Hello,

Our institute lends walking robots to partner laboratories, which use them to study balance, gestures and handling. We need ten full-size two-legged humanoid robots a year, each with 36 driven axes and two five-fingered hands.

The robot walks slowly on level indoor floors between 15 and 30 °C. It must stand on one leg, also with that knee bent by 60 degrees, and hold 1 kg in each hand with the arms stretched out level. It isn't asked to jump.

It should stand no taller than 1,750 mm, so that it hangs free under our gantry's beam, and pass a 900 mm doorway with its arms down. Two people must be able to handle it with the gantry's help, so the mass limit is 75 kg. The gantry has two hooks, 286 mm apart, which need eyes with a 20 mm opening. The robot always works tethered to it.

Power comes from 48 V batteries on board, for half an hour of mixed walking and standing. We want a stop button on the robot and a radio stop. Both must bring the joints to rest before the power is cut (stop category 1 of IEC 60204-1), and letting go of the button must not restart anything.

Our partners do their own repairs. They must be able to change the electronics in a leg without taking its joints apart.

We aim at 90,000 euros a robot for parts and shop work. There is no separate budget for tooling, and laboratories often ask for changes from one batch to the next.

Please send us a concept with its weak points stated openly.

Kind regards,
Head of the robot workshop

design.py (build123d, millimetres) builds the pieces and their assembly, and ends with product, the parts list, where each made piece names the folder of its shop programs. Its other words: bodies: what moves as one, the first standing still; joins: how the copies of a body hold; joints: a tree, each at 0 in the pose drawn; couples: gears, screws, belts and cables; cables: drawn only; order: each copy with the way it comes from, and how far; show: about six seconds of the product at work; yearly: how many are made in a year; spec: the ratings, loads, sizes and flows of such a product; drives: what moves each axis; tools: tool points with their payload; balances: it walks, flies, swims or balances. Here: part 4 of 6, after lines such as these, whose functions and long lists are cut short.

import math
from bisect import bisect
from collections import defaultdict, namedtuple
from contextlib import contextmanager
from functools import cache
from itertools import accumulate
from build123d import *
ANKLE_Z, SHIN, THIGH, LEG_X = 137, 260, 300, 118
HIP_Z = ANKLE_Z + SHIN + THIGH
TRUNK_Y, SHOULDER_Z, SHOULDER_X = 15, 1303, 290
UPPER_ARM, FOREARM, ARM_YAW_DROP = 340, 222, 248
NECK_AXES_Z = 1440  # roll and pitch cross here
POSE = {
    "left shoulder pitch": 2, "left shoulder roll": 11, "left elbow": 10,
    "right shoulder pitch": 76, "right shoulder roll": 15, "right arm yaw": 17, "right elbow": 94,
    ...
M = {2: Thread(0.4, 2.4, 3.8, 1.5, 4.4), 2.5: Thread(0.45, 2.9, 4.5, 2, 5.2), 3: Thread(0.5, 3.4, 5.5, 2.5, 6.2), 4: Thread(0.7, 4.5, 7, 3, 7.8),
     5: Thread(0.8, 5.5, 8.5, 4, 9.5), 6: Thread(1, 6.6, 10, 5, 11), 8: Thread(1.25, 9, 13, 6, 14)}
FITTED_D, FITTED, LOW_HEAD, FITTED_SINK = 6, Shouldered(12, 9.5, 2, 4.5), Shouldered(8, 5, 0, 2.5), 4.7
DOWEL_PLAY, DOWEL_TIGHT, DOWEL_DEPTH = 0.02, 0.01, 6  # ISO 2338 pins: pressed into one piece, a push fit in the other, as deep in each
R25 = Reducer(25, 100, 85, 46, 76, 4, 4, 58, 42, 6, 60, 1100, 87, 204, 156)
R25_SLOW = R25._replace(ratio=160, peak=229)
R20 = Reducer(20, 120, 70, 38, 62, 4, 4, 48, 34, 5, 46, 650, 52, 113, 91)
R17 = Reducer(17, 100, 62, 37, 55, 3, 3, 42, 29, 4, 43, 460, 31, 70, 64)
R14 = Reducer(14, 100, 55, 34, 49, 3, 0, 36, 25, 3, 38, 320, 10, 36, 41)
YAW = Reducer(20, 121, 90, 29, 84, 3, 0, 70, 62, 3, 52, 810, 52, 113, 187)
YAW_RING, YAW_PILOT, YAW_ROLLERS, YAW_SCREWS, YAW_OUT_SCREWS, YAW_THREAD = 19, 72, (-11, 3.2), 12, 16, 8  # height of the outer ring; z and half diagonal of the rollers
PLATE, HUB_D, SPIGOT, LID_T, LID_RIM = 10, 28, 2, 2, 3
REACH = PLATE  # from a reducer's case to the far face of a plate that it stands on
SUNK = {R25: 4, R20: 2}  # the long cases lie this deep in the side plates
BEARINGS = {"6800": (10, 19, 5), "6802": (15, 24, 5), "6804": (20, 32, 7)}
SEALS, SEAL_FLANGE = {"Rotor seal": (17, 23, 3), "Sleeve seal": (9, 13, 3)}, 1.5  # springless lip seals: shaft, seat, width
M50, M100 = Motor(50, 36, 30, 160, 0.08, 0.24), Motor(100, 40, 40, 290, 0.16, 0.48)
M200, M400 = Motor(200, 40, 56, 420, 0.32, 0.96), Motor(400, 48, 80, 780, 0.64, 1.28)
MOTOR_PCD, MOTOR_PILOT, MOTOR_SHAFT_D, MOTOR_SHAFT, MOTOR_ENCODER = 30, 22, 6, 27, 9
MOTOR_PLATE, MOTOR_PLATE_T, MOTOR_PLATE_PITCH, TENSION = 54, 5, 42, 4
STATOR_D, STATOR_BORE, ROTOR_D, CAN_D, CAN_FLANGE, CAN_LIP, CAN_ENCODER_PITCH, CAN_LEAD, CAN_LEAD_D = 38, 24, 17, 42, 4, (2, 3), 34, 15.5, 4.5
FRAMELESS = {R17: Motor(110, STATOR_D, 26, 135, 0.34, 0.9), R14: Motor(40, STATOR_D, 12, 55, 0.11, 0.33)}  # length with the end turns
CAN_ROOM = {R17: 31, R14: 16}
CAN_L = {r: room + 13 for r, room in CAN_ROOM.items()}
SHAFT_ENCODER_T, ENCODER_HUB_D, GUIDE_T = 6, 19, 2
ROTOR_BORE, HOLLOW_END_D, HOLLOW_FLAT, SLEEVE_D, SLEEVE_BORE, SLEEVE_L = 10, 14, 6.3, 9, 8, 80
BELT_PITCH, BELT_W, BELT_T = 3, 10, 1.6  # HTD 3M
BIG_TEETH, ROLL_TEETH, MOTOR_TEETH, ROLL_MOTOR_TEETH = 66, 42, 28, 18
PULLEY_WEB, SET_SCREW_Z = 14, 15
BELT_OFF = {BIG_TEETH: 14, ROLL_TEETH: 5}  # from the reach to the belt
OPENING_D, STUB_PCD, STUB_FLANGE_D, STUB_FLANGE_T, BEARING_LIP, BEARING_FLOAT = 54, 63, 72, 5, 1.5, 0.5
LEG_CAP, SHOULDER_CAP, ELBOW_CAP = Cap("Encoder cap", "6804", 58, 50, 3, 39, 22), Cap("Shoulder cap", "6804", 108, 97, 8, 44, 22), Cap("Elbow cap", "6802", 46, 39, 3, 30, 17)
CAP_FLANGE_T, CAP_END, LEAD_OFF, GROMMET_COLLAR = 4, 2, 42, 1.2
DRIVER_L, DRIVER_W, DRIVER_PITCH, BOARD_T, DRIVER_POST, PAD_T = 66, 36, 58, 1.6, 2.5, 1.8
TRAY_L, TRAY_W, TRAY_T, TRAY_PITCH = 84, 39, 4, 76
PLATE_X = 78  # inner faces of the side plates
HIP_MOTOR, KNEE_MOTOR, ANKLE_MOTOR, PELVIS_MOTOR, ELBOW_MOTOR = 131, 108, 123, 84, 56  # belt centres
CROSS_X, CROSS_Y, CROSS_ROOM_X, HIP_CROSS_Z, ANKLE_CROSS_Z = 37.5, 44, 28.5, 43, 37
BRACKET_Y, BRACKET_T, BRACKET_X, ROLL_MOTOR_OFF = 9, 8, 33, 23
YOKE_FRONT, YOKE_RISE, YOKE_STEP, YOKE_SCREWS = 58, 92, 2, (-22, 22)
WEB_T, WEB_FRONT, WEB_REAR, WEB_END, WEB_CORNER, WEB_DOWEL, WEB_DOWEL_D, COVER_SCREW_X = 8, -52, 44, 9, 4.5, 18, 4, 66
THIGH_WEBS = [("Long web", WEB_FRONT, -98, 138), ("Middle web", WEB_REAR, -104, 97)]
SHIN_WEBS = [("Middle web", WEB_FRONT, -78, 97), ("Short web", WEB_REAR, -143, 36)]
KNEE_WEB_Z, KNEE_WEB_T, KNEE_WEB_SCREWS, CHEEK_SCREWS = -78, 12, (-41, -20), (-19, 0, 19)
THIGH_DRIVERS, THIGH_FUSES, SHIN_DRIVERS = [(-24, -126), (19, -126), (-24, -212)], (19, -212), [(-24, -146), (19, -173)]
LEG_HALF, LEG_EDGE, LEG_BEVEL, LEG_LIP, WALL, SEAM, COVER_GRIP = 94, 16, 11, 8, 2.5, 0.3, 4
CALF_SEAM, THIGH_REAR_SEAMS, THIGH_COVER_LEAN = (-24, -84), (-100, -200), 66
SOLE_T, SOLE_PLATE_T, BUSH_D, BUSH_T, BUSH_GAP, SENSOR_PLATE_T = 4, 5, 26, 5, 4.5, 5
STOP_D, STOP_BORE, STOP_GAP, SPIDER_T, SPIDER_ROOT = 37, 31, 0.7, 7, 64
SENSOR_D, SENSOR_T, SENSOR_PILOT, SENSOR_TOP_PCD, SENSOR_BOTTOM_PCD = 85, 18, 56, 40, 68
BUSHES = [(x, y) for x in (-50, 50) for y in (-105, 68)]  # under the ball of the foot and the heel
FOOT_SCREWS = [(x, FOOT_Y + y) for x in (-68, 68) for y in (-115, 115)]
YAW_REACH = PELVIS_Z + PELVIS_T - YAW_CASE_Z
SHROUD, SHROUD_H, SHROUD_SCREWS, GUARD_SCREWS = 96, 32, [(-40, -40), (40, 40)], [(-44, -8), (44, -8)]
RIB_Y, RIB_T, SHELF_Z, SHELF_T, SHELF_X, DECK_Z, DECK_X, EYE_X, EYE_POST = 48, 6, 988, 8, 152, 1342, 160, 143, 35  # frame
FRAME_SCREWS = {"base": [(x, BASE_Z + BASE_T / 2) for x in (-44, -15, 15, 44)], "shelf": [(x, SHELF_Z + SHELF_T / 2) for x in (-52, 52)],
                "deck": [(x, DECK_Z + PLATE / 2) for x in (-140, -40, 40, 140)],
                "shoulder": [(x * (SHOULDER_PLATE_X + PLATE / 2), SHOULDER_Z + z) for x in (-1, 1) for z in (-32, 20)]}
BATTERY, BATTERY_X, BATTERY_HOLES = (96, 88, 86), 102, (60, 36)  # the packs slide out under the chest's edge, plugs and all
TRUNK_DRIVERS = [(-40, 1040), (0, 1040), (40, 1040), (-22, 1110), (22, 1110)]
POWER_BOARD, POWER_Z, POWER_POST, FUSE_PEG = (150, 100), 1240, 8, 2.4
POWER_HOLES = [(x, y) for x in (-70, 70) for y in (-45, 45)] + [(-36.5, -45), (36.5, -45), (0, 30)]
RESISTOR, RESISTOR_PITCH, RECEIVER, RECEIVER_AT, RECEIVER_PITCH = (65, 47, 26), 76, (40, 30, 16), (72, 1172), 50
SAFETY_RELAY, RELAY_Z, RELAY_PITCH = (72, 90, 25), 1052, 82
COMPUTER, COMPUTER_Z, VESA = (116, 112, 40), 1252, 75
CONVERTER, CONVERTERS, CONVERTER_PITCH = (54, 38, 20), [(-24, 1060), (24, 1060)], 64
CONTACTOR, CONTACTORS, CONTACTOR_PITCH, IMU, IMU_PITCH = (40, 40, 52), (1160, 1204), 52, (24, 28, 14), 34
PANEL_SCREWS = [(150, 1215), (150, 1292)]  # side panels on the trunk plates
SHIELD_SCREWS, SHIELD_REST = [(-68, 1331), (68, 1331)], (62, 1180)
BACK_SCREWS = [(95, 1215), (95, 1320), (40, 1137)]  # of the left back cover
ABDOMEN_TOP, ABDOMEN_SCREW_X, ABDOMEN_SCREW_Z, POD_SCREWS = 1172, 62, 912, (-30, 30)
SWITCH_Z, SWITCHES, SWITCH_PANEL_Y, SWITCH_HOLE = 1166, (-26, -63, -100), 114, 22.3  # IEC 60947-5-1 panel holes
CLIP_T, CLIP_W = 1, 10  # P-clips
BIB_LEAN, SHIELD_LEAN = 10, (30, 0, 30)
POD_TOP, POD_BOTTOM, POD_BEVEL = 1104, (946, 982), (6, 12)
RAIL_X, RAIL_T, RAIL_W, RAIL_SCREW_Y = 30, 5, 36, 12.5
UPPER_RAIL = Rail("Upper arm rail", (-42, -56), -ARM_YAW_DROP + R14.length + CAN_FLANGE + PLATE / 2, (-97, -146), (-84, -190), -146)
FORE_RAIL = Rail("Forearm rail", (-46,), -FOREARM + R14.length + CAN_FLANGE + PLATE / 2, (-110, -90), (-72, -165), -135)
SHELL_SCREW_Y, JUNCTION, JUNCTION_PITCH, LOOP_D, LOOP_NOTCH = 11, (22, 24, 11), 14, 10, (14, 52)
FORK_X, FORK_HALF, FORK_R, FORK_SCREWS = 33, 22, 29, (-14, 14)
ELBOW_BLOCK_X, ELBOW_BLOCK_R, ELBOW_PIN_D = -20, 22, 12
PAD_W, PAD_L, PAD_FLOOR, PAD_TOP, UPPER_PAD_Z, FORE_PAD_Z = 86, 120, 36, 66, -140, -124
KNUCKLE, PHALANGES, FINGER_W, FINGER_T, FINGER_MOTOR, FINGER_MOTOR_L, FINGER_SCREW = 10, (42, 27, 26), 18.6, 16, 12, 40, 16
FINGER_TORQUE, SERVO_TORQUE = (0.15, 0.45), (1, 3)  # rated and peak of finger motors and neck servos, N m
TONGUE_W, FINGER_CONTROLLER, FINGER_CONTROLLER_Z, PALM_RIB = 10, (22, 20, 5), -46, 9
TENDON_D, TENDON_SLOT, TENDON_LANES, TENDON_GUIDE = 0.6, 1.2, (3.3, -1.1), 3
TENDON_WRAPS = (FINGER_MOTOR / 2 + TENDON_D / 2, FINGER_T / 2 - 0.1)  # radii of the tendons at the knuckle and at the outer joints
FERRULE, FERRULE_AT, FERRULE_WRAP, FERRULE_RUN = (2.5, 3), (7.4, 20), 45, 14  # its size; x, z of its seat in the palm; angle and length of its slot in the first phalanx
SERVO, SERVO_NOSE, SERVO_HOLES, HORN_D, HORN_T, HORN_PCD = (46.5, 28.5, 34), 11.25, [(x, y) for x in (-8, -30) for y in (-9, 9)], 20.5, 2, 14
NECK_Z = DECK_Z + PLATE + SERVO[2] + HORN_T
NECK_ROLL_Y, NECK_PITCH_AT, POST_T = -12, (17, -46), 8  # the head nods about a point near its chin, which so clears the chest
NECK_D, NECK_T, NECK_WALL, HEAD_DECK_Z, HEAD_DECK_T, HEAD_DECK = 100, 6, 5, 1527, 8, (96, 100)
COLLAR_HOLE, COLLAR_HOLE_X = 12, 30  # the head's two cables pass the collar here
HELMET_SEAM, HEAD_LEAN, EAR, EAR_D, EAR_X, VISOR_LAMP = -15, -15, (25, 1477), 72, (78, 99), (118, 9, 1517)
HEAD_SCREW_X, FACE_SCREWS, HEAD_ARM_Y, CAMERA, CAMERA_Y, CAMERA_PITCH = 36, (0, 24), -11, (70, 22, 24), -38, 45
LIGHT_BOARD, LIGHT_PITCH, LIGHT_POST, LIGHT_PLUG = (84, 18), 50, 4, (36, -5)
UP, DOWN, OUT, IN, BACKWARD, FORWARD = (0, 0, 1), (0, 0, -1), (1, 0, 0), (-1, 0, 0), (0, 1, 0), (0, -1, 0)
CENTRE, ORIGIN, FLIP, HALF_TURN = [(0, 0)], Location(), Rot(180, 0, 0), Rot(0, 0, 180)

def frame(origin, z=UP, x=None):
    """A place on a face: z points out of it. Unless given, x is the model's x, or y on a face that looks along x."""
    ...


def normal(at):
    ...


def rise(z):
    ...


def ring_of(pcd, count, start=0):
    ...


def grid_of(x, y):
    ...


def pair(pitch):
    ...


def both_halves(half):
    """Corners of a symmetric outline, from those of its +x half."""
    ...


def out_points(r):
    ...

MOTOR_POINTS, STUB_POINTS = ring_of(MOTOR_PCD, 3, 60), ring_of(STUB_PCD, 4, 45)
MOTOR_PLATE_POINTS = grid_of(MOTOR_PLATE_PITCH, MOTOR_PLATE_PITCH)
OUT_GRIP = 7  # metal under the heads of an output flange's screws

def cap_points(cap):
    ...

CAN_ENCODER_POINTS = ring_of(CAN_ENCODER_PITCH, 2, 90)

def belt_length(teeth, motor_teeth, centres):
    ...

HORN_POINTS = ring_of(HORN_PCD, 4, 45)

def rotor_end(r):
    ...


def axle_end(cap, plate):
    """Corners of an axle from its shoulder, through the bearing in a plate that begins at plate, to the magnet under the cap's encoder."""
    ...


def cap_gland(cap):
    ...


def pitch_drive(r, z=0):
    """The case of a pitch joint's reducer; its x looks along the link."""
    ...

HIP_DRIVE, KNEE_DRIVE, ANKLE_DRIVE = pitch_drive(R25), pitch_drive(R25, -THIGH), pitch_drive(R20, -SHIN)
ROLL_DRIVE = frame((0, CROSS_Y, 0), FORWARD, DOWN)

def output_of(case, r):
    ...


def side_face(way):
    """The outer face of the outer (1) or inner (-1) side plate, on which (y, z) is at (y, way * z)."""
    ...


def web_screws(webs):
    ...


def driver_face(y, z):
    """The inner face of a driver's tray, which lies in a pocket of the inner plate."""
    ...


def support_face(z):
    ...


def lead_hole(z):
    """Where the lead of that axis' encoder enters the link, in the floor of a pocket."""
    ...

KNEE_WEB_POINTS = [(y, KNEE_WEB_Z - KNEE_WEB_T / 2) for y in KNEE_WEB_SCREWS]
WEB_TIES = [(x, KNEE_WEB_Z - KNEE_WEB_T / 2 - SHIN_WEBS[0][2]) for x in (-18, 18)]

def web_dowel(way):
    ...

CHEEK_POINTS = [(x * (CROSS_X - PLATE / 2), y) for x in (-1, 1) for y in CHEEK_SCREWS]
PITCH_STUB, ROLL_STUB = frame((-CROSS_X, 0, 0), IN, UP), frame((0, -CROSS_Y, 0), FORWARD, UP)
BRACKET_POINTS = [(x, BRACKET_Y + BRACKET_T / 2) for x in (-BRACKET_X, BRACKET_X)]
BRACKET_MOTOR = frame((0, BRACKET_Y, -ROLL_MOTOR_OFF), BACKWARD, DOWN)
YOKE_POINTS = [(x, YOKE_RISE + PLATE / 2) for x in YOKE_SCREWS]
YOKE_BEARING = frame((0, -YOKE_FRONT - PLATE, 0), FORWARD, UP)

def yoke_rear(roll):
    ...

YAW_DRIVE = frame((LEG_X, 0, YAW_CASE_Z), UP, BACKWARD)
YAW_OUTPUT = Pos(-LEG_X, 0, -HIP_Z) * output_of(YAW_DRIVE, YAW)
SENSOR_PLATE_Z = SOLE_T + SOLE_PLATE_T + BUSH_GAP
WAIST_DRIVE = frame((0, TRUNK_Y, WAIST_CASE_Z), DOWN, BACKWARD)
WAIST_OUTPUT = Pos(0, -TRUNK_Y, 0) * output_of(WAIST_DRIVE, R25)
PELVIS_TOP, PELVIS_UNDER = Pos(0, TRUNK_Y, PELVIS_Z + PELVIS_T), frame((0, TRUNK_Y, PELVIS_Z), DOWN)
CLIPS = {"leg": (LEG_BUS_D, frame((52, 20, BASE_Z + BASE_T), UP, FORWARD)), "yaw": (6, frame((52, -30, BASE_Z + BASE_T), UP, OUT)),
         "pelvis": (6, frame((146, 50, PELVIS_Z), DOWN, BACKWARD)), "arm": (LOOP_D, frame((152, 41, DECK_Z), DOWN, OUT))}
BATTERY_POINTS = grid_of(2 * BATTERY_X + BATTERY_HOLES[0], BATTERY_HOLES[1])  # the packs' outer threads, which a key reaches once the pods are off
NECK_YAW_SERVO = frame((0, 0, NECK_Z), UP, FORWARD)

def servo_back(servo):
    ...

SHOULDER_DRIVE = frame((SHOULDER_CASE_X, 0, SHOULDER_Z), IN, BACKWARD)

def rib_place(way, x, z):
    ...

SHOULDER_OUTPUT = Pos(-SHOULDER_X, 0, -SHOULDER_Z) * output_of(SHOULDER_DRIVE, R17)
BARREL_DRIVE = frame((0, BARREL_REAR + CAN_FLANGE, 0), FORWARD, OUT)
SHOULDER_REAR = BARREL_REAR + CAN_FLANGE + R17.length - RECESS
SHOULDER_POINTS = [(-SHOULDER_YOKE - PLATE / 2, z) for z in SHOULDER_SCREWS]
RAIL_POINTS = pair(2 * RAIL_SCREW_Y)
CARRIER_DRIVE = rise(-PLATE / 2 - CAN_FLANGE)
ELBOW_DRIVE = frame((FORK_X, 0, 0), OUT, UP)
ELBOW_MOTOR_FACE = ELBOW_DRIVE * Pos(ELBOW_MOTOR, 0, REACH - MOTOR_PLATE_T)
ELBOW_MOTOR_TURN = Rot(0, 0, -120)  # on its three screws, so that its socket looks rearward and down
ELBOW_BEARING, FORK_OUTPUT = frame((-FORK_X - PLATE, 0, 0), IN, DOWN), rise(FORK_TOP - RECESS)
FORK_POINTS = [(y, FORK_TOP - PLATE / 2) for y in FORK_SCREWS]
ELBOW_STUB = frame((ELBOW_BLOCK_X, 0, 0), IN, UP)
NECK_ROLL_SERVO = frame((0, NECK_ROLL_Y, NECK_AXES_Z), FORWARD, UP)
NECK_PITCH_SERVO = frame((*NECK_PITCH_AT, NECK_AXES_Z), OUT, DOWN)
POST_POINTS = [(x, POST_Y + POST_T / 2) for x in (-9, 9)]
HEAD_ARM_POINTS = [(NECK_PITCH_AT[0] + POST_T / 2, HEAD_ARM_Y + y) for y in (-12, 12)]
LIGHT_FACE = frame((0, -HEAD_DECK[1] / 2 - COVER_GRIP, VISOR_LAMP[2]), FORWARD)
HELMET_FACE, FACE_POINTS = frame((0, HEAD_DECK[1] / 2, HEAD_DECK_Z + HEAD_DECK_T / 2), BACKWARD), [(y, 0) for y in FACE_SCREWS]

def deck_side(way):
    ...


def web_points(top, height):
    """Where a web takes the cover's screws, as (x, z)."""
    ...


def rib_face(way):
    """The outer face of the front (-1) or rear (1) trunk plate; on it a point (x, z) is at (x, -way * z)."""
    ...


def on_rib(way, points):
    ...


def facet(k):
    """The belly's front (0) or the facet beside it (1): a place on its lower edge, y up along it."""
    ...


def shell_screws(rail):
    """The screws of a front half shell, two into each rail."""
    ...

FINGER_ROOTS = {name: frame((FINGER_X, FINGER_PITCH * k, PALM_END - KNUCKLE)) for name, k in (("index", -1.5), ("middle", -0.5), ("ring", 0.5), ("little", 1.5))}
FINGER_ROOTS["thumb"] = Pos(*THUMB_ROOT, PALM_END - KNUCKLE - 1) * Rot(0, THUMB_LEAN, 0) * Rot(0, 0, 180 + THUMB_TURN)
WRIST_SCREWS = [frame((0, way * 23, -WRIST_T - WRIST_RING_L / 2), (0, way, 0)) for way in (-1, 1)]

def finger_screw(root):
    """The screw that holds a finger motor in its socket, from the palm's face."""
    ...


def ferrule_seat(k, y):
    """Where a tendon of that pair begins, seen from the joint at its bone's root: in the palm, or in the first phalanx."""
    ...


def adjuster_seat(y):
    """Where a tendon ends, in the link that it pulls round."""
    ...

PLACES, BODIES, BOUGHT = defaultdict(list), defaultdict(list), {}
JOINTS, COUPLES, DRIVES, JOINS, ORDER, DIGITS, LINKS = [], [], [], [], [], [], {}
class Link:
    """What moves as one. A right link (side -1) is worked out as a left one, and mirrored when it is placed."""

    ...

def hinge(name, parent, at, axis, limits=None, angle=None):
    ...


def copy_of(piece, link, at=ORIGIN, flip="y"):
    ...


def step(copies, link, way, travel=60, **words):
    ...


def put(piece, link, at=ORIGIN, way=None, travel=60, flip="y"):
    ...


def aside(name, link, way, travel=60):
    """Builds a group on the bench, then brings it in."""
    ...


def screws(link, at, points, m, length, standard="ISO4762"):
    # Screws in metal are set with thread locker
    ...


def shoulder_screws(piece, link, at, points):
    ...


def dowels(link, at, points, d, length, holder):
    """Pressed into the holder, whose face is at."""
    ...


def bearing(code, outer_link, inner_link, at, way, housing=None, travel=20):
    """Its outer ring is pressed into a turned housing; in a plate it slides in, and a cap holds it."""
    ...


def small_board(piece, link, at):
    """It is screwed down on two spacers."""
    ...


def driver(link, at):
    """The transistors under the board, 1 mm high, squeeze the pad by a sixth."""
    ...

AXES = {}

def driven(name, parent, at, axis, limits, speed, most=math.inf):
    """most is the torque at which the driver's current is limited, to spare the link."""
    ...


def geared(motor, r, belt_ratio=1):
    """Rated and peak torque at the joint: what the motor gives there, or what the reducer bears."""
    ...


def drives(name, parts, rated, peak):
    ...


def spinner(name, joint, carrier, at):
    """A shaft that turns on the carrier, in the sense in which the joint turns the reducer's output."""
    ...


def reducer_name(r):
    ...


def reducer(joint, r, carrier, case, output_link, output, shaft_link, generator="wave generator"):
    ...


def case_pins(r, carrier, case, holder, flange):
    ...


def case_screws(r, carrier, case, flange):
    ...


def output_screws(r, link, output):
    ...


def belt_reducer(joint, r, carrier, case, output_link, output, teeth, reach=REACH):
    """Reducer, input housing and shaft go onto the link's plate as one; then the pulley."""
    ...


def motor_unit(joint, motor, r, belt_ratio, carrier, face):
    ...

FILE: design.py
def motor_pulley(teeth, rotor_link, at):
    pulley = put(f"Pulley {teeth}", rotor_link, at, UP, 24)
    screws(rotor_link, at * frame((MOTOR_SHAFT_D / 2 - 0.5 + 6, 0, SET_SCREW_Z), OUT), CENTRE, 3, 6, "ISO4026")
    return pulley


def belt(joint, carrier, case, teeth, motor_teeth, centres, reach, pulleys):
    length = belt_length(teeth, motor_teeth, centres)
    BOUGHT[f"Belt {length}"] = {"bought": f"timing belt HTD {length}-3M-{BELT_W}", "material": "rubber CR", "finish": "black rubber", "grams": round(length / 40)}
    band = copy_of(f"Belt {length}", carrier, case * rise(reach + BELT_OFF[teeth]))
    step([band], carrier, UP, in_place="wound")  # endless: with the motor slid in, it goes round the small pulley and sideways onto the large; then the motor is drawn out and clamped
    COUPLES.append({"follows": f"{joint} motor", "drive": f"{joint} input", "between": pulleys, "belt": band})


def belt_drive(joint, r, motor, carrier, case, output_link, output, centres, plate=None):
    """The drive of a leg's pitch joint, a hip's yaw or the waist: the motor hangs on a slotted plate beside the reducer, at plate from its case."""
    plate = plate or PLATE - SUNK[r]
    reach, face = max(plate, REACH), case * Pos(centres, 0, plate)
    large = belt_reducer(joint, r, carrier, case, output_link, output, BIG_TEETH, reach)
    with aside(f"{joint} motor", carrier, normal(face), motor.length + 14):
        put("Motor plate", carrier, face)
        rotor_link = motor_unit(joint, motor, r, BIG_TEETH / MOTOR_TEETH, carrier, face)
        screws(carrier, face * rise(MOTOR_PLATE_T), MOTOR_POINTS, 3, 10)
        small = motor_pulley(MOTOR_TEETH, rotor_link, rise(reach - plate + BELT_OFF[BIG_TEETH] + BELT_W) * FLIP)
    screws(carrier, face * rise(MOTOR_PLATE_T), MOTOR_PLATE_POINTS, 4, 12)
    belt(joint, carrier, case, BIG_TEETH, MOTOR_TEETH, centres, reach, [small, large])


def direct_drive(joint, r, carrier, case, output_link, output, guided=False):
    """A frameless motor on the reducer's own axis. Where a sleeve passes through it, its shaft is hollow and a guide lies on its encoder."""
    rotor_link, up, down = spinner("rotor", joint, carrier, case), normal(case), normal(case * FLIP)
    on_shaft, room, length = rotor_link.seen_from(carrier.side, case.inverse()), CAN_ROOM[r], CAN_L[r]
    with aside(f"{joint} actuator", carrier, down, length + 14):
        unit, generator = reducer(joint, r, carrier, case, output_link, output, rotor_link, "hollow generator" if guided else "wave generator")
        with aside(f"{joint} seal", carrier, up, 10):
            plate = put(f"Seal plate {r.size}", carrier, case)
            JOINS.append([put("Rotor seal", carrier, case * rise(-SPIGOT), down, 10), plate, "press"])
        with aside(f"{joint} can", carrier, up, 15):
            can = put(f"Motor housing {r.size}", carrier, case)
            first = bearing("6802", carrier, on_shaft, case * rise(room), down, can, room + 12)
            stator = put(f"Stator {r.size}", carrier, case * rise(room - 2), down, room + 6)
            with aside(f"{joint} rotor", carrier, down, length + 12):
                shaft = put("Arm yaw shaft" if r is R14 and not guided else f"Rotor shaft {r.size}", rotor_link)
                if guided:
                    JOINS.append([put("Sleeve seal", rotor_link, rise(rotor_end(r) - SEALS["Sleeve seal"][2]), travel=10), shaft, "press"])
                magnets = put(f"Magnet rotor {r.size}", rotor_link, rise(room - 3.5), travel=length + 10)
            second = bearing("6802", carrier, on_shaft, case * rise(length - 5), up, can)
            _, hub = step([copy_of("Shaft encoder", carrier, case * rise(length)), copy_of("Shaft encoder hub", rotor_link, rise(length + 0.5))], carrier, up, 10)
            if guided:
                put("Sleeve guide", carrier, case * rise(length + SHAFT_ENCODER_T), travel=10)
            screws(carrier, case * rise(length + SHAFT_ENCODER_T + GUIDE_T * guided), CAN_ENCODER_POINTS, 2.5, 10 + GUIDE_T * guided)
        case_pins(r, carrier, case, unit, CAN_FLANGE)
    JOINS.extend([[first, shaft, "press"], [second, shaft, "press"], [stator, can, "glue"], *([part, shaft, "glue"] for part in (generator, magnets, hub))])
    case_screws(r, carrier, case, CAN_FLANGE)
    drives(joint, [stator, magnets], *geared(FRAMELESS[r], r))


def axle(piece, link, at, cap, plate, bolted=True):
    """A stub axle with the magnet for the joint's absolute encoder."""
    shaft = put(piece, link, at, travel=16)
    if bolted:
        screws(link, at * rise(STUB_FLANGE_T), STUB_POINTS, 4, 12)
    JOINS.append([put("Encoder magnet", link, at * rise(axle_end(cap, plate)[-1][1]), travel=6), shaft, "glue"])
    return shaft


def support(joint, cap, link, face, axle_link, shaft):
    """The bearing opposite a reducer, and the cap with the encoder."""
    inner_link = Link(axle_link.name, link.at, link.side)
    JOINS.append([bearing(cap.bearing, link, inner_link, face * rise(BEARING_LIP - PLATE), normal(face), travel=28), shaft, "press"])
    with aside(f"{joint} cap", link, normal(face), 22):
        lid = put(cap.name, link, face)
        JOINS.append([put("Joint encoder", link, face * rise(cap.length - CAP_END), normal(face * FLIP), 28), lid, "glue"])
        JOINS.append([put("Shoulder grommet" if cap is SHOULDER_CAP else "Cap grommet", link, face * cap_gland(cap), travel=10), lid, "press"])
    screws(link, face * rise(CAP_FLANGE_T), cap_points(cap), 3, 10)


# ---------------------------------------------------------------- Legs
def roll_motor_face(half, turn):
    """Turned on its three screws, so that its socket looks toward the pitch axle."""
    return turn * rise(-half) * BRACKET_MOTOR * Rot(0, 0, 120 if turn is ORIGIN else -120)


def cross_joint(joint, piece, half, pitch, roll, motor, cross_link, yoke_link, turn):
    """A cross goes onto its pitch reducer, and takes the roll drive. turn stands the ankle's upside down."""
    output, case, bracket = output_of(pitch_drive(pitch), pitch), turn * ROLL_DRIVE, turn * rise(-half)
    with aside(f"{joint} cross", cross_link, IN, 10):
        put(piece, cross_link, flip="z")
        with aside(f"{joint} motor", cross_link, normal(turn * FLIP), 10):
            put("Roll bracket", cross_link, bracket, flip="x")
            rotor_link = motor_unit(joint, motor, roll, ROLL_TEETH / ROLL_MOTOR_TEETH, cross_link, roll_motor_face(half, turn))
            screws(cross_link, bracket * BRACKET_MOTOR * rise(BRACKET_T - 3), MOTOR_POINTS, 3, 10)
            small = motor_pulley(ROLL_MOTOR_TEETH, rotor_link, rise(BELT_W))
        screws(cross_link, bracket * rise(-8) * Rot(0, 180, 0), BRACKET_POINTS, 4, 14)
    output_screws(pitch, cross_link, output)
    pitch_axle = axle("Pitch axle", cross_link, PITCH_STUB, LEG_CAP, PLATE_X - CROSS_X)
    large = belt_reducer(joint, roll, cross_link, case, yoke_link, output_of(case, roll), ROLL_TEETH)
    belt(joint, cross_link, case, ROLL_TEETH, ROLL_MOTOR_TEETH, half + ROLL_MOTOR_OFF, REACH, [small, large])
    return pitch_axle, axle("Roll axle", cross_link, ROLL_STUB, LEG_CAP, YOKE_FRONT - CROSS_Y)


def yoke(joint, kind, roll, link, cross_link, roll_axle, turn):
    put(f"{kind} yoke rear", link, turn, BACKWARD, 10, "x")
    output_screws(roll, link, turn * output_of(ROLL_DRIVE, roll))
    put(f"{kind} yoke front", link, turn, FORWARD, 32, "x")
    support(joint, LEG_CAP, link, turn * YOKE_BEARING, cross_link, roll_axle)


def yoke_screws(roll, link, turn):
    for y, way in ((-YOKE_FRONT - PLATE, -1), (yoke_rear(roll) + PLATE, 1)):
        face, points = turn * frame((0, y, 0), (0, way, 0)), [(x, -way * z) for x, z in YOKE_POINTS]
        if roll is R25_SLOW and way > 0:
            shoulder_screws("Fitted screw", link, face, points)
        else:
            screws(link, face, points, 5, 16, "ISO7380")


def side_screws(link, way, webs):
    screws(link, side_face(way) * rise(-4.4), [(y, way * z) for y, z in web_screws(webs)], 4, 12)
    if webs is SHIN_WEBS:
        shoulder_screws("Fitted screw", link, side_face(way) * rise(-FITTED_SINK), [(y, way * z) for y, z in KNEE_WEB_POINTS])


def close_link(name, link, webs, boards, axes):
    side_screws(link, 1, webs)
    with aside(f"{link.hand} {name} inner plate", link, IN, 40):
        plate = put(f"{name} inner plate {link.hand}", link, flip="x")
        JOINS.extend([put("Plate grommet", link, lead_hole(z), travel=10), plate, "press"] for z in axes)
    side_screws(link, -1, webs)
    for k, place in enumerate(boards, 1):
        at = driver_face(*place)
        with aside(f"{link.hand} {name} tray {k}", link, IN, 30):
            put("Driver tray", link, at)
            if place is THIGH_FUSES:
                small_board("Thigh fuse board", link, at)
            else:
                driver(link, at)
        screws(link, at * rise(-TRAY_T) * FLIP, pair(TRAY_PITCH), 3, 8)


def put_web(link, web, way=IN):
    piece, y, top, _ = web
    with aside(f"{link.name} {piece}", link, way, 10):
        plate = put(piece, link, Pos(0, y, top), flip="x")
        for end in (-1, 1):
            dowels(link, Pos(0, y, top) * web_dowel(end), CENTRE, WEB_DOWEL_D, 2 * DOWEL_DEPTH, plate)


def foot_stack(foot):
    sole_link = foot.seen_from(foot.side, rise(-ANKLE_Z))
    put("Force sensor", sole_link, rise(SENSOR_PLATE_Z + SENSOR_PLATE_T))
    put("Sensor plate", sole_link, rise(SENSOR_PLATE_Z), DOWN, flip="x")
    screws(sole_link, rise(SENSOR_PLATE_Z + SENSOR_PLATE_T - SPIDER_T) * FLIP, ring_of(SENSOR_BOTTOM_PCD, 4), 5, 16, "ISO10642")
    step([copy_of("Foot bush", sole_link, Pos(*p, SENSOR_PLATE_Z - (BUSH_GAP + BUSH_T) / 2)) for p in BUSHES], foot, DOWN)
    plate = put("Sole plate", sole_link, rise(SOLE_T), DOWN, flip="x")
    shoulder_screws("Sole screw", sole_link, rise(SENSOR_PLATE_Z - LOW_HEAD.shoulder) * FLIP, [(x, -y) for x, y in BUSHES])
    put("Foot cover", sole_link, flip="x")
    screws(sole_link, rise(SOLE_T) * FLIP, [(x, -y) for x, y in FOOT_SCREWS], 2.9, 13, "TAPPING")
    JOINS.append([put("Sole", sole_link, way=DOWN, flip="x"), plate, "glue"])
    put("Ankle base", foot, UPSIDE_DOWN, UP, flip="x")
    screws(foot, rise(-YOKE_RISE - 3), ring_of(SENSOR_TOP_PCD, 4, 45), 5, 14)


UPSIDE_DOWN = Rot(0, 180, 0)


def leg(pelvis, side):
    pelvis = pelvis.seen_from(side)
    hand = pelvis.hand
    hip = driven(f"{hand} hip yaw", pelvis, Pos(LEG_X, 0, HIP_Z), UP, (-15, 30), 150)
    hip_cross = driven(f"{hand} hip roll", hip, ORIGIN, FORWARD, (-20, 30), 120, most=140)
    thigh = driven(f"{hand} hip pitch", hip_cross, ORIGIN, IN, (-30, 80), 180, most=120)
    shin = driven(f"{hand} knee", thigh, rise(-THIGH), OUT, (0, 130), 240, most=160)
    ankle_cross = driven(f"{hand} ankle pitch", shin, rise(-SHIN), IN, (-20, 45), 150)
    foot = driven(f"{hand} ankle roll", ankle_cross, ORIGIN, FORWARD, (-20, 20), 180)
    knee_output = rise(THIGH) * output_of(KNEE_DRIVE, R25)

    belt_drive(f"{hand} hip yaw", YAW, M100, pelvis, YAW_DRIVE, hip, YAW_OUTPUT, PELVIS_MOTOR, YAW_REACH)
    put("Yaw output O-ring", hip, YAW_OUTPUT * rise(0.4), DOWN, 10)
    put("Hip bridge", hip, way=DOWN, flip="x")
    output_screws(YAW, hip, YAW_OUTPUT)
    with aside(f"{hand} leg", hip, DOWN, 80):
        put(f"Thigh outer plate {hand}", thigh, flip="x")
        belt_drive(f"{hand} hip pitch", R25, M200, thigh, HIP_DRIVE, hip_cross, output_of(HIP_DRIVE, R25), HIP_MOTOR)
        belt_drive(f"{hand} knee", R25, M400, thigh, KNEE_DRIVE, shin, knee_output, KNEE_MOTOR)
        hip_axles = cross_joint(f"{hand} hip roll", "Hip cross", HIP_CROSS_Z, R25, R25_SLOW, M200, hip_cross, hip, ORIGIN)
        with aside(f"{hand} shin", shin, IN, 10):
            put(f"Shin outer plate {hand}", shin, flip="x")
            belt_drive(f"{hand} ankle pitch", R20, M200, shin, ANKLE_DRIVE, ankle_cross, output_of(pitch_drive(R20), R20), ANKLE_MOTOR)
            ankle_axles = cross_joint(f"{hand} ankle roll", "Ankle cross", ANKLE_CROSS_Z, R20, R17, M100, ankle_cross, foot, UPSIDE_DOWN)
            with aside(f"{hand} knee block", shin, IN, 10):
                put("Knee web", shin, flip="x")
                step([copy_of("Knee drive cheek", shin), copy_of("Knee axle cheek", shin)], shin, UP)
                screws(shin, frame((0, 0, KNEE_WEB_Z - KNEE_WEB_T + 5.2), DOWN), CHEEK_POINTS, 5, 16)
                put_web(shin, SHIN_WEBS[0], FORWARD)
                screws(shin, frame((0, WEB_FRONT - WEB_T / 2, SHIN_WEBS[0][2]), FORWARD), WEB_TIES, 4, 16)
            put_web(shin, SHIN_WEBS[1])
            close_link("Shin", shin, SHIN_WEBS, SHIN_DRIVERS, [-SHIN])
            support(f"{hand} ankle pitch", LEG_CAP, shin, support_face(-SHIN), ankle_cross, ankle_axles[0])
            yoke(f"{hand} ankle roll", "Ankle", R17, foot, ankle_cross, ankle_axles[1], UPSIDE_DOWN)
            with aside(f"{hand} foot", foot, DOWN, 20):
                foot_stack(foot)
            yoke_screws(R17, foot, UPSIDE_DOWN)
        output_screws(R25, shin, knee_output)
        knee_axle = axle("Pitch axle", shin, PITCH_STUB, LEG_CAP, PLATE_X - CROSS_X)
        for web in THIGH_WEBS:
            put_web(thigh, web)
        close_link("Thigh", thigh, THIGH_WEBS, THIGH_DRIVERS + [THIGH_FUSES], [0, -THIGH])
        support(f"{hand} hip pitch", LEG_CAP, thigh, support_face(0), hip_cross, hip_axles[0])
        support(f"{hand} knee", LEG_CAP, thigh, support_face(-THIGH), shin, knee_axle)
        yoke(f"{hand} hip roll", "Hip", R25_SLOW, hip, hip_cross, hip_axles[1], ORIGIN)
    yoke_screws(R25_SLOW, hip, ORIGIN)
    leg_covers(thigh, shin)


def leg_covers(thigh, shin):
    hand = thigh.hand
    put(f"Shin front cover {hand}", shin, ORIGIN, FORWARD, 110, "x")
    for half in ("Outer", "Inner"):
        put(f"{half} calf {hand}", shin, ORIGIN, BACKWARD, 110, "x")
    put(f"Thigh front cover {hand}", thigh, Rot(-THIGH_COVER_LEAN, 0, 0), FORWARD, 110, "x")
    with aside(f"{hand} thigh rear cover", thigh, BACKWARD, 110):
        middle = put(f"Thigh rear middle {hand}", thigh, flip="x")
        JOINS.extend([put(f"Thigh rear {end} {hand}", thigh, way=way, flip="x"), middle, "glue"] for end, way in (("top", UP), ("bottom", DOWN)))
    for link, webs in ((shin, SHIN_WEBS), (thigh, THIGH_WEBS)):
        for way, (_, y, top, height) in zip((-1, 1), webs):
            screws(link, frame((0, y + way * (WEB_T / 2 + COVER_GRIP), 0), (0, way, 0)), [(x, -way * z) for x, z in web_points(top, height)], 3, 10)


# ---------------------------------------------------------------- Arms
def tendon_lanes(k, side):
    """For both tendons of a pair: the turn to its side of the bone's end, and its lane there. A right phalanx is a left one turned over."""
    return [(turn, side * TENDON_LANES[k]) for turn in (ORIGIN, HALF_TURN)]


def finger(hand, name, palm_link):
    """A worm gear motor bends the knuckle; crossed tendons bend the outer joints with it.
    Each is threaded from its adjuster on, gets its ferrule crimped on at length, and is then drawn tight."""
    joint, root, side = f"{hand} {name}", FINGER_ROOTS[name], palm_link.side
    limits, outer = ((-40, 50), [("end", "Thumb tip")]) if name == "thumb" else ((0, 90), [("middle", "Middle phalanx"), ("end", "Fingertip")])
    ratio = round(TENDON_WRAPS[0] / TENDON_WRAPS[1], 2)
    links = [first := driven(joint, palm_link, root, BACKWARD, limits, 300)]
    for turn, y in tendon_lanes(0, side):
        wall = palm_link.seen_from(side, root * turn * HALF_TURN)
        step([copy_of("Tendon ferrule", wall, ferrule_seat(0, -y) * FLIP)], wall, DOWN, path=[wall.way((-4, 0, 0)), wall.way((0, 0, -FERRULE_AT[1]))])
    with aside(joint, palm_link, normal(root * FLIP), 30):
        motor = step([copy_of("Finger motor", palm_link, root), copy_of("Finger motor hub", first)], first, UP)
        bones = [put("First phalanx", first, way=DOWN, travel=20)]
        JOINS.append([put("Finger key", first, way=BACKWARD, travel=22), bones[0], "glue"])
        for k, ((word, piece), length) in enumerate(zip(outer, PHALANGES)):
            links.append(link := hinge(f"{joint} {word} joint", links[-1], rise(-length), BACKWARD, [ratio * v for v in limits], ratio * POSE.get(joint, 0)))
            bones.append(put(piece, link, way=DOWN, travel=20))
            JOINS.append([put("Finger pin", link, frame((0, -8, 0), BACKWARD), travel=20), bones[-1], "glue"])
            for turn, y in tendon_lanes(k, side):
                put("Tendon adjuster", link, turn * adjuster_seat(y), travel=10)
                if k:
                    put("Tendon ferrule", first, rise(-PHALANGES[0]) * turn * HALF_TURN * ferrule_seat(k, -y) * FLIP, travel=10)
            COUPLES.append({"follows": f"{joint} {word} joint", "drive": links[-2].name[:-5], "ratio": ratio if links[-2] is first else 1, "cable": True})
    screws(palm_link, finger_screw(root), CENTRE, 2, 6)
    drives(joint, motor, *FINGER_TORQUE)
    DIGITS.append([root, palm_link, *links])


def rail_board(r, k):
    """The driver on the outer (0) or inner (1) rail. They are staggered, so that no plug faces another."""
    return Rot(0, 0, 180 * k) * frame((RAIL_X, 0, r.boards[k]), IN, DOWN if k and r is FORE_RAIL else UP)


def rails_and_carrier(joint, link, r, output_link, output):
    """Two rails with their drivers reach down from a link's head to the carrier of its turning drive."""
    with aside(f"{joint} carrier", link, DOWN, 10):
        put("Arm carrier", link, rise(r.bottom))
        direct_drive(joint, R14, link, rise(r.bottom) * CARRIER_DRIVE, output_link, output, guided=r is FORE_RAIL)
        for k, turn in enumerate((ORIGIN, HALF_TURN)):
            with aside(f"{joint} rail {k + 1}", link, normal(turn * frame((0, 0, 0), OUT)), 10):
                put(r.name, link, turn)
                if r is UPPER_RAIL or k:
                    put("Junction box", link, turn * frame((RAIL_X + RAIL_T, 0, r.junction), OUT))
                    screws(link, turn * frame((RAIL_X, 0, r.junction), IN), pair(JUNCTION_PITCH), 3, 10, "ISO10642")
                driver(link, rail_board(r, k))
            screws(link, turn * frame((RAIL_X + RAIL_T, 0, r.bottom), OUT), RAIL_POINTS, 4, 12)
    for way in (-1, 1):
        screws(link, frame((way * (RAIL_X + RAIL_T), 0, 0), (way, 0, 0)), [(y, way * z) for y, _ in RAIL_POINTS for z in r.top], 4, 12)


SLEEVE_END = rise(-OUT_GRIP)  # in the wrist flange, from which it reaches up through the rotor shaft and its guide


def arm_shells(name, link, r, pad_z):
    for piece, turn in ((f"{name} front shell", ORIGIN), (f"{name} rear shell {link.hand}", Rot(0, 0, 180))):
        way = normal(turn * frame((0, 0, 0), FORWARD))
        shell = put(piece, link, turn, way, flip="x")
        for face in shell_screws(r):
            screws(link, turn * face * rise(COVER_GRIP), CENTRE, 3, 8)
        JOINS.append([put("Arm pad", link, turn * frame((0, -PAD_FLOOR, pad_z), FORWARD), travel=30, flip="x"), shell, "glue"])


def arm(trunk, side):
    trunk = trunk.seen_from(side)
    hand = trunk.hand
    shoulder = AXES[f"{hand} shoulder pitch"].child
    upper = driven(f"{hand} shoulder roll", shoulder, ORIGIN, FORWARD, (-10, 100), 150)
    fork = driven(f"{hand} arm yaw", upper, rise(-UPPER_ARM), UP, (-90, 90), 180)
    fore = driven(f"{hand} elbow", fork, ORIGIN, IN, (0, 120), 180)
    wrist = driven(f"{hand} forearm turn", fore, rise(-FOREARM), UP, (-90, 90), 180, most=10)
    roll_output, elbow_output = output_of(BARREL_DRIVE, R17), output_of(ELBOW_DRIVE, R14)

    put("Shoulder base", shoulder, way=OUT, flip="z")
    output_screws(R17, shoulder, SHOULDER_OUTPUT)
    with aside(f"{hand} arm", shoulder, OUT, 80):
        put("Shoulder barrel", upper, flip="x")
        direct_drive(f"{hand} shoulder roll", R17, upper, BARREL_DRIVE, shoulder, roll_output)
        shaft = axle("Roll axle", upper, ROLL_STUB, SHOULDER_CAP, YOKE_FRONT - CROSS_Y)
        rails_and_carrier(f"{hand} arm yaw", upper, UPPER_RAIL, fork, FORK_OUTPUT)
        put("Shoulder rear cheek", shoulder, way=BACKWARD, travel=10, flip="z")
        output_screws(R17, shoulder, roll_output)
        put("Shoulder front cheek", shoulder, way=FORWARD, travel=32, flip="z")
        support(f"{hand} shoulder roll", SHOULDER_CAP, shoulder, YOKE_BEARING, upper, shaft)
        arm_shells("Upper arm", upper, UPPER_RAIL, UPPER_PAD_Z)
        put("Elbow bridge", fork, way=DOWN)
        output_screws(R14, fork, FORK_OUTPUT)
        with aside(f"{hand} forearm", fork, DOWN, 20):
            put("Elbow outer plate", fork)
            large = belt_reducer(f"{hand} elbow", R14, fork, ELBOW_DRIVE, fore, elbow_output, ROLL_TEETH)
            rotor_link = motor_unit(f"{hand} elbow", M50, R14, ROLL_TEETH / ROLL_MOTOR_TEETH, fork, ELBOW_MOTOR_FACE * ELBOW_MOTOR_TURN)
            screws(fork, ELBOW_MOTOR_FACE * rise(MOTOR_PLATE_T), MOTOR_POINTS, 3, 10)
            belt(f"{hand} elbow", fork, ELBOW_DRIVE, ROLL_TEETH, ROLL_MOTOR_TEETH, ELBOW_MOTOR, REACH, [motor_pulley(ROLL_MOTOR_TEETH, rotor_link, rise(BELT_W)), large])
            block = put("Elbow block", fore, way=IN, travel=10)
            output_screws(R14, fore, elbow_output)
            shaft = axle("Elbow axle", fore, ELBOW_STUB, ELBOW_CAP, FORK_X + ELBOW_BLOCK_X, bolted=False)
            JOINS.append([shaft, block, "glue"])  # retaining compound
            rails_and_carrier(f"{hand} forearm turn", fore, FORE_RAIL, wrist, ORIGIN)
            put("Elbow inner plate", fork, way=IN, travel=26)
            support(f"{hand} elbow", ELBOW_CAP, fork, ELBOW_BEARING, fore, shaft)
            arm_shells("Forearm", fore, FORE_RAIL, FORE_PAD_Z)
        for way in (-1, 1):
            screws(fork, frame((way * (FORK_X + PLATE), 0, 0), (way, 0, 0)), [(y, way * z) for y, z in FORK_POINTS], 4, 16)
        flange = put("Wrist flange", wrist, way=DOWN)
        output_screws(R14, wrist, ORIGIN)
        JOINS.append([put("Cable sleeve", wrist, SLEEVE_END, DOWN, SLEEVE_L + 2), flange, "glue"])
        with aside(f"{hand} hand", wrist, DOWN, 20):
            palm = put(f"Palm {hand}", wrist, flip="x")
            JOINS.append([put("Finger controller", wrist, frame((PALM_RIB, 0, FINGER_CONTROLLER_Z), IN), UP), palm, "glue"])
            for name in ("index", "middle", "ring", "little", "thumb"):
                finger(hand, name, wrist)
        for face in WRIST_SCREWS:
            screws(wrist, face, CENTRE, 3, 6, "ISO7380")
    for y, way in ((-YOKE_FRONT - PLATE, -1), (SHOULDER_REAR + PLATE, 1)):
        screws(shoulder, frame((0, y, 0), (0, way, 0)), SHOULDER_POINTS, 5, 16, "ISO7380")


# ---------------------------------------------------------------- Trunk and head
def servo(joint, link, at, horn_link, way):
    parts = [copy_of("Neck servo", link, at), copy_of("Neck servo horn", horn_link, at)]
    step(parts, link, way, 30)
    drives(joint, parts, *SERVO_TORQUE)


def about(joint, parent, z, axis, limits, y=0):
    """A neck axis; neck and head keep the trunk's coordinates."""
    child = driven(joint, parent, Pos(0, y, z), axis, limits, 120)
    LINKS[child.name] = child.seen_from(1, Pos(0, -y, -z))
    return LINKS[child.name]


def clips(link, *names):
    for d, at in map(CLIPS.get, names):
        for half in map(link.seen_from, (1, -1)):
            put(f"Cable clip {d}", half, at, travel=10, flip="x")
            screws(half, at * rise(2 * CLIP_T), CENTRE, 4, 8, "ISO7380")


RESISTOR_FACE, RELAY_FACE = frame((0, -RIB_Y, POWER_Z), BACKWARD), frame((0, RIB_Y, RELAY_Z), FORWARD, UP)
CONTACTOR_FACES = [frame((0, RIB_Y, z), FORWARD) for z in CONTACTORS]

def trunk_frame(trunk):
    put("Trunk base", trunk)
    output_screws(R25, trunk, WAIST_OUTPUT)
    clips(trunk, "leg", "yaw")
    with aside("trunk frame", trunk, UP, 20):
        with aside("rear plate", trunk, BACKWARD):
            put("Trunk rear plate", trunk)
            put("Computer", trunk, rib_face(1) * Pos(0, -COMPUTER_Z))
            screws(trunk, frame((0, RIB_Y, COMPUTER_Z), FORWARD), grid_of(VESA, VESA), 4, 12)
            for place in CONVERTERS:
                put("Converter", trunk, rib_place(1, *place))
                screws(trunk, rib_place(1, *place) * rise(3), pair(CONVERTER_PITCH), 3, 8)
            put("Stop receiver", trunk, rib_place(1, *RECEIVER_AT))
            screws(trunk, rib_place(1, *RECEIVER_AT) * rise(3), pair(RECEIVER_PITCH), 3, 8)
            put("Safety relay", trunk, RELAY_FACE)
            screws(trunk, RELAY_FACE * rise(3), pair(RELAY_PITCH), 3, 8)
            for face in CONTACTOR_FACES:
                put("Contactor", trunk, face)
                screws(trunk, face * rise(3), pair(CONTACTOR_PITCH), 4, 8)
        with aside("battery shelf", trunk, FORWARD, 20):
            put("Battery shelf", trunk)
            put("Inertial unit", trunk, rise(SHELF_Z + SHELF_T))
            screws(trunk, rise(SHELF_Z + SHELF_T + 3), pair(IMU_PITCH), 3, 10)
            step([copy_of("Battery", trunk, Pos(x, 0, SHELF_Z + SHELF_T)) for x, _ in pair(2 * BATTERY_X)], trunk, UP)
            screws(trunk, rise(SHELF_Z) * FLIP, BATTERY_POINTS, 5, 14)
        with aside("deck", trunk, FORWARD, 20):
            put("Trunk deck", trunk)
            for piece, z in (("Eye post", 0), ("Lifting eye", EYE_POST)):
                step([copy_of(piece, trunk, Pos(*p, DECK_Z + PLATE + z)) for p in pair(2 * EYE_X)], trunk, UP)
            screws(trunk, rise(DECK_Z) * FLIP, pair(2 * EYE_X), 8, 20)
            clips(trunk, "arm")
            neck = about("neck yaw", trunk, 0, UP, (-60, 60))
            servo("neck yaw", trunk, NECK_YAW_SERVO, neck, UP)
            screws(trunk, servo_back(NECK_YAW_SERVO) * rise(PLATE - 3), SERVO_HOLES, 2.5, 12)
        for side in (1, -1):
            half = trunk.seen_from(side)
            joint = f"{half.hand} shoulder pitch"
            shoulder = driven(joint, half, Pos(SHOULDER_X, 0, SHOULDER_Z), IN, (-45, 170), 150)
            with aside(joint, half, OUT, 60):
                put("Shoulder plate", half)
                direct_drive(joint, R17, half, SHOULDER_DRIVE, shoulder, SHOULDER_OUTPUT)
        with aside("front plate", trunk, FORWARD):
            put("Trunk front plate", trunk)
            for place in TRUNK_DRIVERS:
                driver(trunk, rib_place(-1, *place))
            put("Brake resistor", trunk, RESISTOR_FACE)
            screws(trunk, RESISTOR_FACE * rise(3), pair(RESISTOR_PITCH), 3, 8)
            face = rib_face(-1) * Pos(0, POWER_Z)
            step([copy_of("Board spacer", trunk, face * Pos(*p)) for p in POWER_HOLES], trunk, FORWARD)
            put("Power board", trunk, face * rise(POWER_POST))
            screws(trunk, face * rise(POWER_POST + BOARD_T), POWER_HOLES, 3, 14)
        for way in (-1, 1):
            screws(trunk, rib_face(way), on_rib(way, sum((FRAME_SCREWS[k] for k in ("shelf", "deck", "shoulder")), [])), 4, 14)
    for way in (-1, 1):
        screws(trunk, rib_face(way), on_rib(way, FRAME_SCREWS["base"]), 4, 14)
    return neck


def trunk_covers(trunk):
    for way, piece, top in ((-1, "Abdomen cover", ABDOMEN_TOP), (1, "Loin cover", POD_TOP + 8)):
        halves = [put(f"{piece} {hand}", trunk, Rot(0, 0, 90 + 90 * way), (0, way, 0), 110) for hand in ("left", "right")]
        screws(trunk, rib_face(way) * rise(COVER_GRIP), on_rib(way, [(s * x, z) for s in (-1, 1) for x, z in ((30, ABDOMEN_SCREW_Z), (ABDOMEN_SCREW_X, top))]), 4, 10)
        if way < 0:
            belly = put("Belly plate", trunk, facet(0))
            for side, cover in zip((1, -1), halves):
                JOINS.extend([trim, cover, "glue"] for trim in (belly, put("Belly strip", trunk.seen_from(side), facet(1), flip="x")))
    panels = {}
    for side in (1, -1):
        half = trunk.seen_from(side)
        put("Battery pod", half, way=OUT, travel=80)
        screws(half, frame((SHELF_X + COVER_GRIP, 0, SHELF_Z + SHELF_T / 2), OUT), [(y, 0) for y in POD_SCREWS], 3, 10)
        for way, piece in ((-1, "Chest panel"), (1, "Back panel")):
            panels[side, way] = put(f"{piece} {half.hand}", half, way=(0, way, 0), travel=150, flip="x")
            screws(half, rib_face(way) * rise(COVER_GRIP), on_rib(way, PANEL_SCREWS), 4, 10)
    arch = put("Chest arch", trunk, way=FORWARD)
    JOINS.extend([arch, panels[side, -1], "glue"] for side in (1, -1))
    with aside("chest shield", trunk, FORWARD, 160):
        bib = put("Chest bib", trunk, Rot(-BIB_LEAN, 0, 0))
        wings = [put(f"Chest shield {half.hand}", half, Rot(*SHIELD_LEAN).inverse(), FORWARD, flip="x") for half in map(trunk.seen_from, (1, -1))]
        collar, lens = (put(piece, trunk, way=FORWARD) for piece in ("Collar trim", "Chest lens"))
        JOINS.extend([*([a, b, "glue"] for a in wings for b in (bib, collar)), [collar, bib, "glue"], [lens, bib, "glue"]])
    screws(trunk, rib_face(-1) * rise(COVER_GRIP), SHIELD_SCREWS, 4, 10)
    put("Back cover left", trunk, way=BACKWARD, travel=150)
    with aside("back cover", trunk, BACKWARD, 150):
        put("Back cover right", trunk)
        for piece, x in zip(("Charge socket", "Stop button", "Main switch"), SWITCHES):
            put(piece, trunk, frame((x, SWITCH_PANEL_Y, SWITCH_Z), BACKWARD))
            put("Panel nut", trunk, frame((x, SWITCH_PANEL_Y - 3, SWITCH_Z), FORWARD))
    screws(trunk, rib_face(1) * rise(COVER_GRIP), on_rib(1, both_halves(BACK_SCREWS)), 4, 10)


def neck_and_head(neck):
    tilt = about("neck roll", neck, NECK_AXES_Z, BACKWARD, (-15, 15))
    skull = about("neck pitch", tilt, NECK_AXES_Z, OUT, (-20, 35), NECK_PITCH_AT[1])
    with aside("neck collar", neck, UP):
        collar = put("Neck collar", neck, rise(NECK_Z))
        JOINS.append([put("Neck grommet", neck, Pos(COLLAR_HOLE_X, 0, NECK_Z + NECK_T), travel=10), collar, "press"])
        put("Neck post", neck)
        screws(neck, rise(NECK_Z) * FLIP, [(x, -y) for x, y in POST_POINTS], 3, 12, "ISO10642")
    screws(neck, rise(NECK_Z + NECK_T), HORN_POINTS, 2.5, 10)
    servo("neck roll", neck, NECK_ROLL_SERVO, tilt, FORWARD)
    screws(neck, servo_back(NECK_ROLL_SERVO) * rise(POST_T), SERVO_HOLES, 2.5, 12)
    put("Neck bracket", tilt, way=FORWARD)
    screws(tilt, NECK_ROLL_SERVO * rise(NECK_WALL), HORN_POINTS, 2.5, 10)
    servo("neck pitch", tilt, NECK_PITCH_SERVO, skull, OUT)
    screws(tilt, servo_back(NECK_PITCH_SERVO) * rise(NECK_WALL), SERVO_HOLES, 2.5, 10)
    put("Head arm", skull, way=OUT)
    screws(skull, NECK_PITCH_SERVO * rise(POST_T), HORN_POINTS, 2.5, 12)
    with aside("head deck", skull, UP):
        put("Head deck", skull)
        put("Camera", skull, Pos(0, CAMERA_Y, HEAD_DECK_Z + HEAD_DECK_T))
        screws(skull, frame((0, CAMERA_Y, HEAD_DECK_Z), DOWN), pair(CAMERA_PITCH), 3, 14)
    screws(skull, rise(HEAD_DECK_Z + HEAD_DECK_T), HEAD_ARM_POINTS, 3, 16)
    with aside("face", skull, FORWARD, 110):
        bezel = put("Face bezel", skull, Rot(-HEAD_LEAN, 0, 0))
        JOINS.append([put("Helmet front", skull, way=(0, 0.6, -0.8)), bezel, "glue"])
        put("Light board", skull, LIGHT_FACE * rise(LIGHT_POST))
        screws(skull, LIGHT_FACE * rise(LIGHT_POST + BOARD_T), pair(LIGHT_PITCH), 2.9, 9.5, "TAPPING")
        with aside("visor", skull, FORWARD, 110):
            panes = [put(piece, skull) for piece in ("Lower visor", "Upper visor")]
            strip = put("Visor lens", skull, way=FORWARD)
            JOINS.extend([pane, other, "glue"] for pane in panes for other in (strip, bezel))
    for way in (-1, 1):
        screws(skull, deck_side(way) * rise(COVER_GRIP), FACE_POINTS, 3, 10)
    with aside("helmet", skull, BACKWARD, 130):
        helmet = put("Helmet rear", skull, Rot(-HEAD_LEAN, 0, 0))
        for way in (-1, 1):
            at = frame((way * (EAR_X[0] + 9), *EAR), (way, 0, 0))
            ear = put("Ear", skull, at)
            JOINS.extend([[ear, helmet, "glue"], [put("Ear ring", skull, at * rise(EAR_X[1] - EAR_X[0] - 13)), ear, "glue"]])
    screws(skull, HELMET_FACE * rise(COVER_GRIP), pair(2 * HEAD_SCREW_X), 3, 10)


def robot():
    pelvis = Link("pelvis")
    trunk = driven("waist", pelvis, Pos(0, TRUNK_Y, 0), UP, (-45, 45), 120)
    put("Pelvis plate", pelvis)
    clips(pelvis, "pelvis")
    belt_drive("waist", R25, M100, pelvis, WAIST_DRIVE, trunk, WAIST_OUTPUT, PELVIS_MOTOR)
    put("Waist guard", pelvis, PELVIS_UNDER)
    screws(pelvis, PELVIS_UNDER * rise(COVER_GRIP), [(x, -y) for x, y in GUARD_SCREWS], 3, 10)
    put("Waist shroud", pelvis, PELVIS_TOP)
    screws(pelvis, PELVIS_TOP * rise(COVER_GRIP), SHROUD_SCREWS, 3, 10)
    for side in (1, -1):
        leg(pelvis, side)
    neck = trunk_frame(trunk)
    trunk_covers(trunk)
    for side in (1, -1):
        arm(trunk, side)
    neck_and_head(neck)


robot()


# ================================================================ Product
WHITE, GREY, DARK, BLUE, SILVER = "#f1efe9 paint", "#6d6f74 paint", "#45474b paint", "#1c55b8 paint", "aluminium"
AL7075, AL6061 = "aluminium 7075-T6", "aluminium 6061-T6"
both = lambda *names: [f"{name} {hand}" for name in names for hand in ("left", "right")]
MADE = [
    (AL7075, SILVER, ["Pelvis plate", "Hip bridge", "Hip yoke front", "Hip yoke rear", "Hip cross", "Ankle cross", "Ankle yoke front", "Ankle yoke rear", "Ankle base", "Knee web", "Knee drive cheek",
                      "Knee axle cheek", "Pitch axle", "Roll axle", "Sole plate", "Sensor plate", "Trunk base", "Shoulder base", "Shoulder front cheek", "Shoulder rear cheek", "Shoulder barrel", "Elbow bridge",
                      "Elbow outer plate", "Elbow inner plate", "Elbow block", "Elbow axle", *both("Thigh outer plate", "Thigh inner plate", "Shin outer plate", "Shin inner plate")]),
    (AL6061, SILVER, ["Input housing 25", "Input housing 20", "Input housing 17", "Input housing 14", "Yaw housing", "Motor housing 17", "Motor housing 14", "Motor plate", "Roll bracket", "Driver tray", "Encoder cap",
                      "Elbow cap", "Long web", "Middle web", "Short web", "Trunk front plate", "Trunk rear plate", "Battery shelf", "Trunk deck", "Shoulder plate", "Eye post", "Upper arm rail", "Forearm rail",
                      "Arm carrier", "Wrist flange", "Neck post", "Neck bracket", "Head arm", "Head deck", "Seal plate 17", "Seal plate 14"]),
    (AL6061, "grey anodised aluminium", ["Shoulder cap"]),
    (AL6061, "black anodised aluminium", ["Neck collar"]),
    ("alloy steel 42CrMo4", "blackened steel", ["Input shaft", "Yaw shaft", "Rotor shaft 17", "Rotor shaft 14", "Arm yaw shaft"]),
    ("rubber NR", "black rubber", ["Sole", "Foot bush"]),
    ("silicone", "grey rubber", ["Thermal pad"]),
    ("FR4", "green", ["Driver board", "Power board", "Light board", "Thigh fuse board"]),
    ("PETG", WHITE, ["Foot cover", *both("Thigh front cover", "Shin front cover")]),
    ("PA12", WHITE, ["Upper arm front shell", "Forearm front shell", "First phalanx", "Middle phalanx", "Fingertip", "Thumb tip", "Helmet front", "Helmet rear", "Ear", "Chest bib",
                     *both("Chest shield", "Thigh rear top", "Thigh rear middle", "Thigh rear bottom", "Outer calf", "Inner calf", "Back cover", "Palm", "Upper arm rear shell", "Forearm rear shell")]),
    ("PA12", GREY, ["Arm pad", "Battery pod", "Face bezel", "Chest arch", *both("Chest panel", "Back panel", "Abdomen cover", "Loin cover")]),
    ("acrylic", "#f1efe9 plastic", ["Belly plate"]),
    ("PA12", DARK, ["Waist shroud"]),
    ("PA12", "white plastic", ["Sleeve guide"]),
    ("PA12", "#b4b6b8 paint", ["Waist guard"]),
    ("PA12", BLUE, ["Collar trim", "Belly strip", "Ear ring"]),
    ("resin", "#0c0d14 plastic", ["Upper visor", "Lower visor"]),  # smoked, so that the camera sees through it
    ("resin", "#f4e6ff plastic", ["Visor lens", "Chest lens"]),
]


def threads(at, points, m, depth, male=False, pitch=None):
    return [{"male": male, "d": m, "pitch": pitch or M[m].pitch, "from": list((at * Pos(*p)).position), "to": list((at * Pos(*p, -depth)).position)} for p in points]


def bought(piece, name, grams, finish, material="aluminium 6061-T6", **words):
    BOUGHT[piece] = {"bought": name, "grams": grams, "finish": finish, "material": material, **words}


STEEL = "bearing steel 100Cr6"
for r in (R25, R25_SLOW, R20, R17, R14):
    name = reducer_name(r)
    unit = f"flangeless strain wave reducer size {r.size}, {r.d} x {r.length}, {r.ratio}:1, {r.rated} N m: long-cup component set with sealed crossed roller output bearing for {r.tilt} N m, assembled to order"
    bought(f"{name} case", unit, round(0.59 * r.grams), "steel", STEEL)
    bought(f"{name} rollers", unit, round(r.flange_d / 8), "steel", STEEL)
    bought(f"{name} flexspline", unit, round(0.3 * r.grams), "steel", STEEL, threads=threads(rise(-r.length) * FLIP, out_points(r), r.out_m, 11))
    for generator in ["wave generator"] + ["hollow generator"] * (r is R14):
        bought(f"{name} {generator}", unit, round(0.1 * r.grams), "steel", STEEL)
    BOUGHT[f"O-ring {r.size}"] = {"bought": f"ORING {r.bore + 2}x1", "material": "rubber NBR"}
unit = f"hat-type strain wave reducer size {YAW.size} (SHG-20-120-2SO), {YAW.d} x {YAW.length}, {YAW.rated} N m, with sealed crossed roller output bearing for {YAW.tilt} N m"
bought("Yaw reducer hat", unit, round(0.48 * YAW.grams), "steel", STEEL)
bought("Yaw reducer rollers", unit, round(0.04 * YAW.grams), "steel", STEEL)
bought("Yaw reducer output ring", unit, round(0.38 * YAW.grams), "steel", STEEL, threads=threads(rise(-YAW.length) * FLIP, out_points(YAW), YAW.out_m, YAW_THREAD))
bought("Yaw reducer wave generator", unit, round(0.1 * YAW.grams), "steel", STEEL)
for piece, bore in (("Yaw input O-ring", YAW_PILOT), ("Yaw output O-ring", YAW.bore)):
    BOUGHT[piece] = {"bought": f"ORING {bore + 2}x1", "material": "rubber NBR"}
for piece, (shaft, outside, width) in SEALS.items():
    bought(piece, f"radial shaft seal without spring, {shaft} x {outside} x {width}", round(outside / 20, 1), "black rubber", "rubber NBR")
for r, motor in FRAMELESS.items():
    unit = f"frameless brushless motor 48 V {motor.watts} W, {motor.d} x {motor.length}, with Hall sensors and winding thermistor"
    bought(f"Stator {r.size}", unit, round(0.75 * motor.grams), "copper", "electrical steel M270-35A")
    bought(f"Magnet rotor {r.size}", unit, round(0.25 * motor.grams), "steel", STEEL)
for motor in (M50, M100, M200, M400):
    unit = f"brushless servo motor 48 V {motor.watts} W, {motor.d} x {motor.length}, with Hall sensors, winding thermistor and " + ("battery-less multi-turn absolute encoder" if motor is M100 else "1024-line encoder")
    bought(f"Motor {motor.watts} W stator", unit, round(0.75 * motor.grams), "black paint", threads=threads(ORIGIN, MOTOR_POINTS, 3, 6.5))
    bought(f"Motor {motor.watts} W rotor", unit, round(0.25 * motor.grams), "steel", STEEL)
for code in BEARINGS:
    BOUGHT[f"Bearing {code} outer"], BOUGHT[f"Bearing {code} inner"] = {"bought": f"BEARING {code}"}, {"bought": f"BEARING {code}"}
bought(f"Pulley {BIG_TEETH}", f"timing pulley HTD 3M, {BIG_TEETH} teeth, without flanges, 8 mm bore with flat", 120, SILVER)
bought(f"Pulley {ROLL_TEETH}", f"timing pulley HTD 3M, {ROLL_TEETH} teeth, without flanges, 8 mm bore with flat", 40, SILVER)
for teeth, grams in ((MOTOR_TEETH, 20), (ROLL_MOTOR_TEETH, 11)):
    bought(f"Pulley {teeth}", f"timing pulley HTD 3M, {teeth} teeth, 6 mm bore", grams, SILVER, threads=threads(frame((9, 0, SET_SCREW_Z), OUT), CENTRE, 3, 6))
bought("Shaft encoder", "hollow-shaft battery-less multi-turn absolute kit encoder, 15 mm bore, 17 bit, 5 V", 7, "black plastic", "PC")
bought("Shaft encoder hub", BOUGHT["Shaft encoder"]["bought"], 3, "steel", "stainless steel 304")
bought("Joint encoder", "magnetic absolute encoder module, 14 bit, 5 V", 3, "green plastic", "PC")
bought("Encoder magnet", "neodymium disc magnet 6 x 3, diametrically magnetised", 0.6, "steel", "steel C45")
bought("Force sensor", "six-axis force and torque sensor, 2600 N, 120 N m, CAN, 9 to 70 V", 260, SILVER,
       threads=threads(rise(SENSOR_T), ring_of(SENSOR_TOP_PCD, 4, 45), 5, 10) + threads(FLIP, ring_of(SENSOR_BOTTOM_PCD, 4), 5, 10))
bought("Neck servo", "CAN bus servo 12 V, 350:1, 3 N m, with absolute encoder", 74, "black anodised aluminium", threads=threads(servo_back(ORIGIN), SERVO_HOLES, 2.5, 6))
bought("Neck servo horn", BOUGHT["Neck servo"]["bought"], 8, SILVER, threads=threads(ORIGIN, HORN_POINTS, 2.5, 5.5))
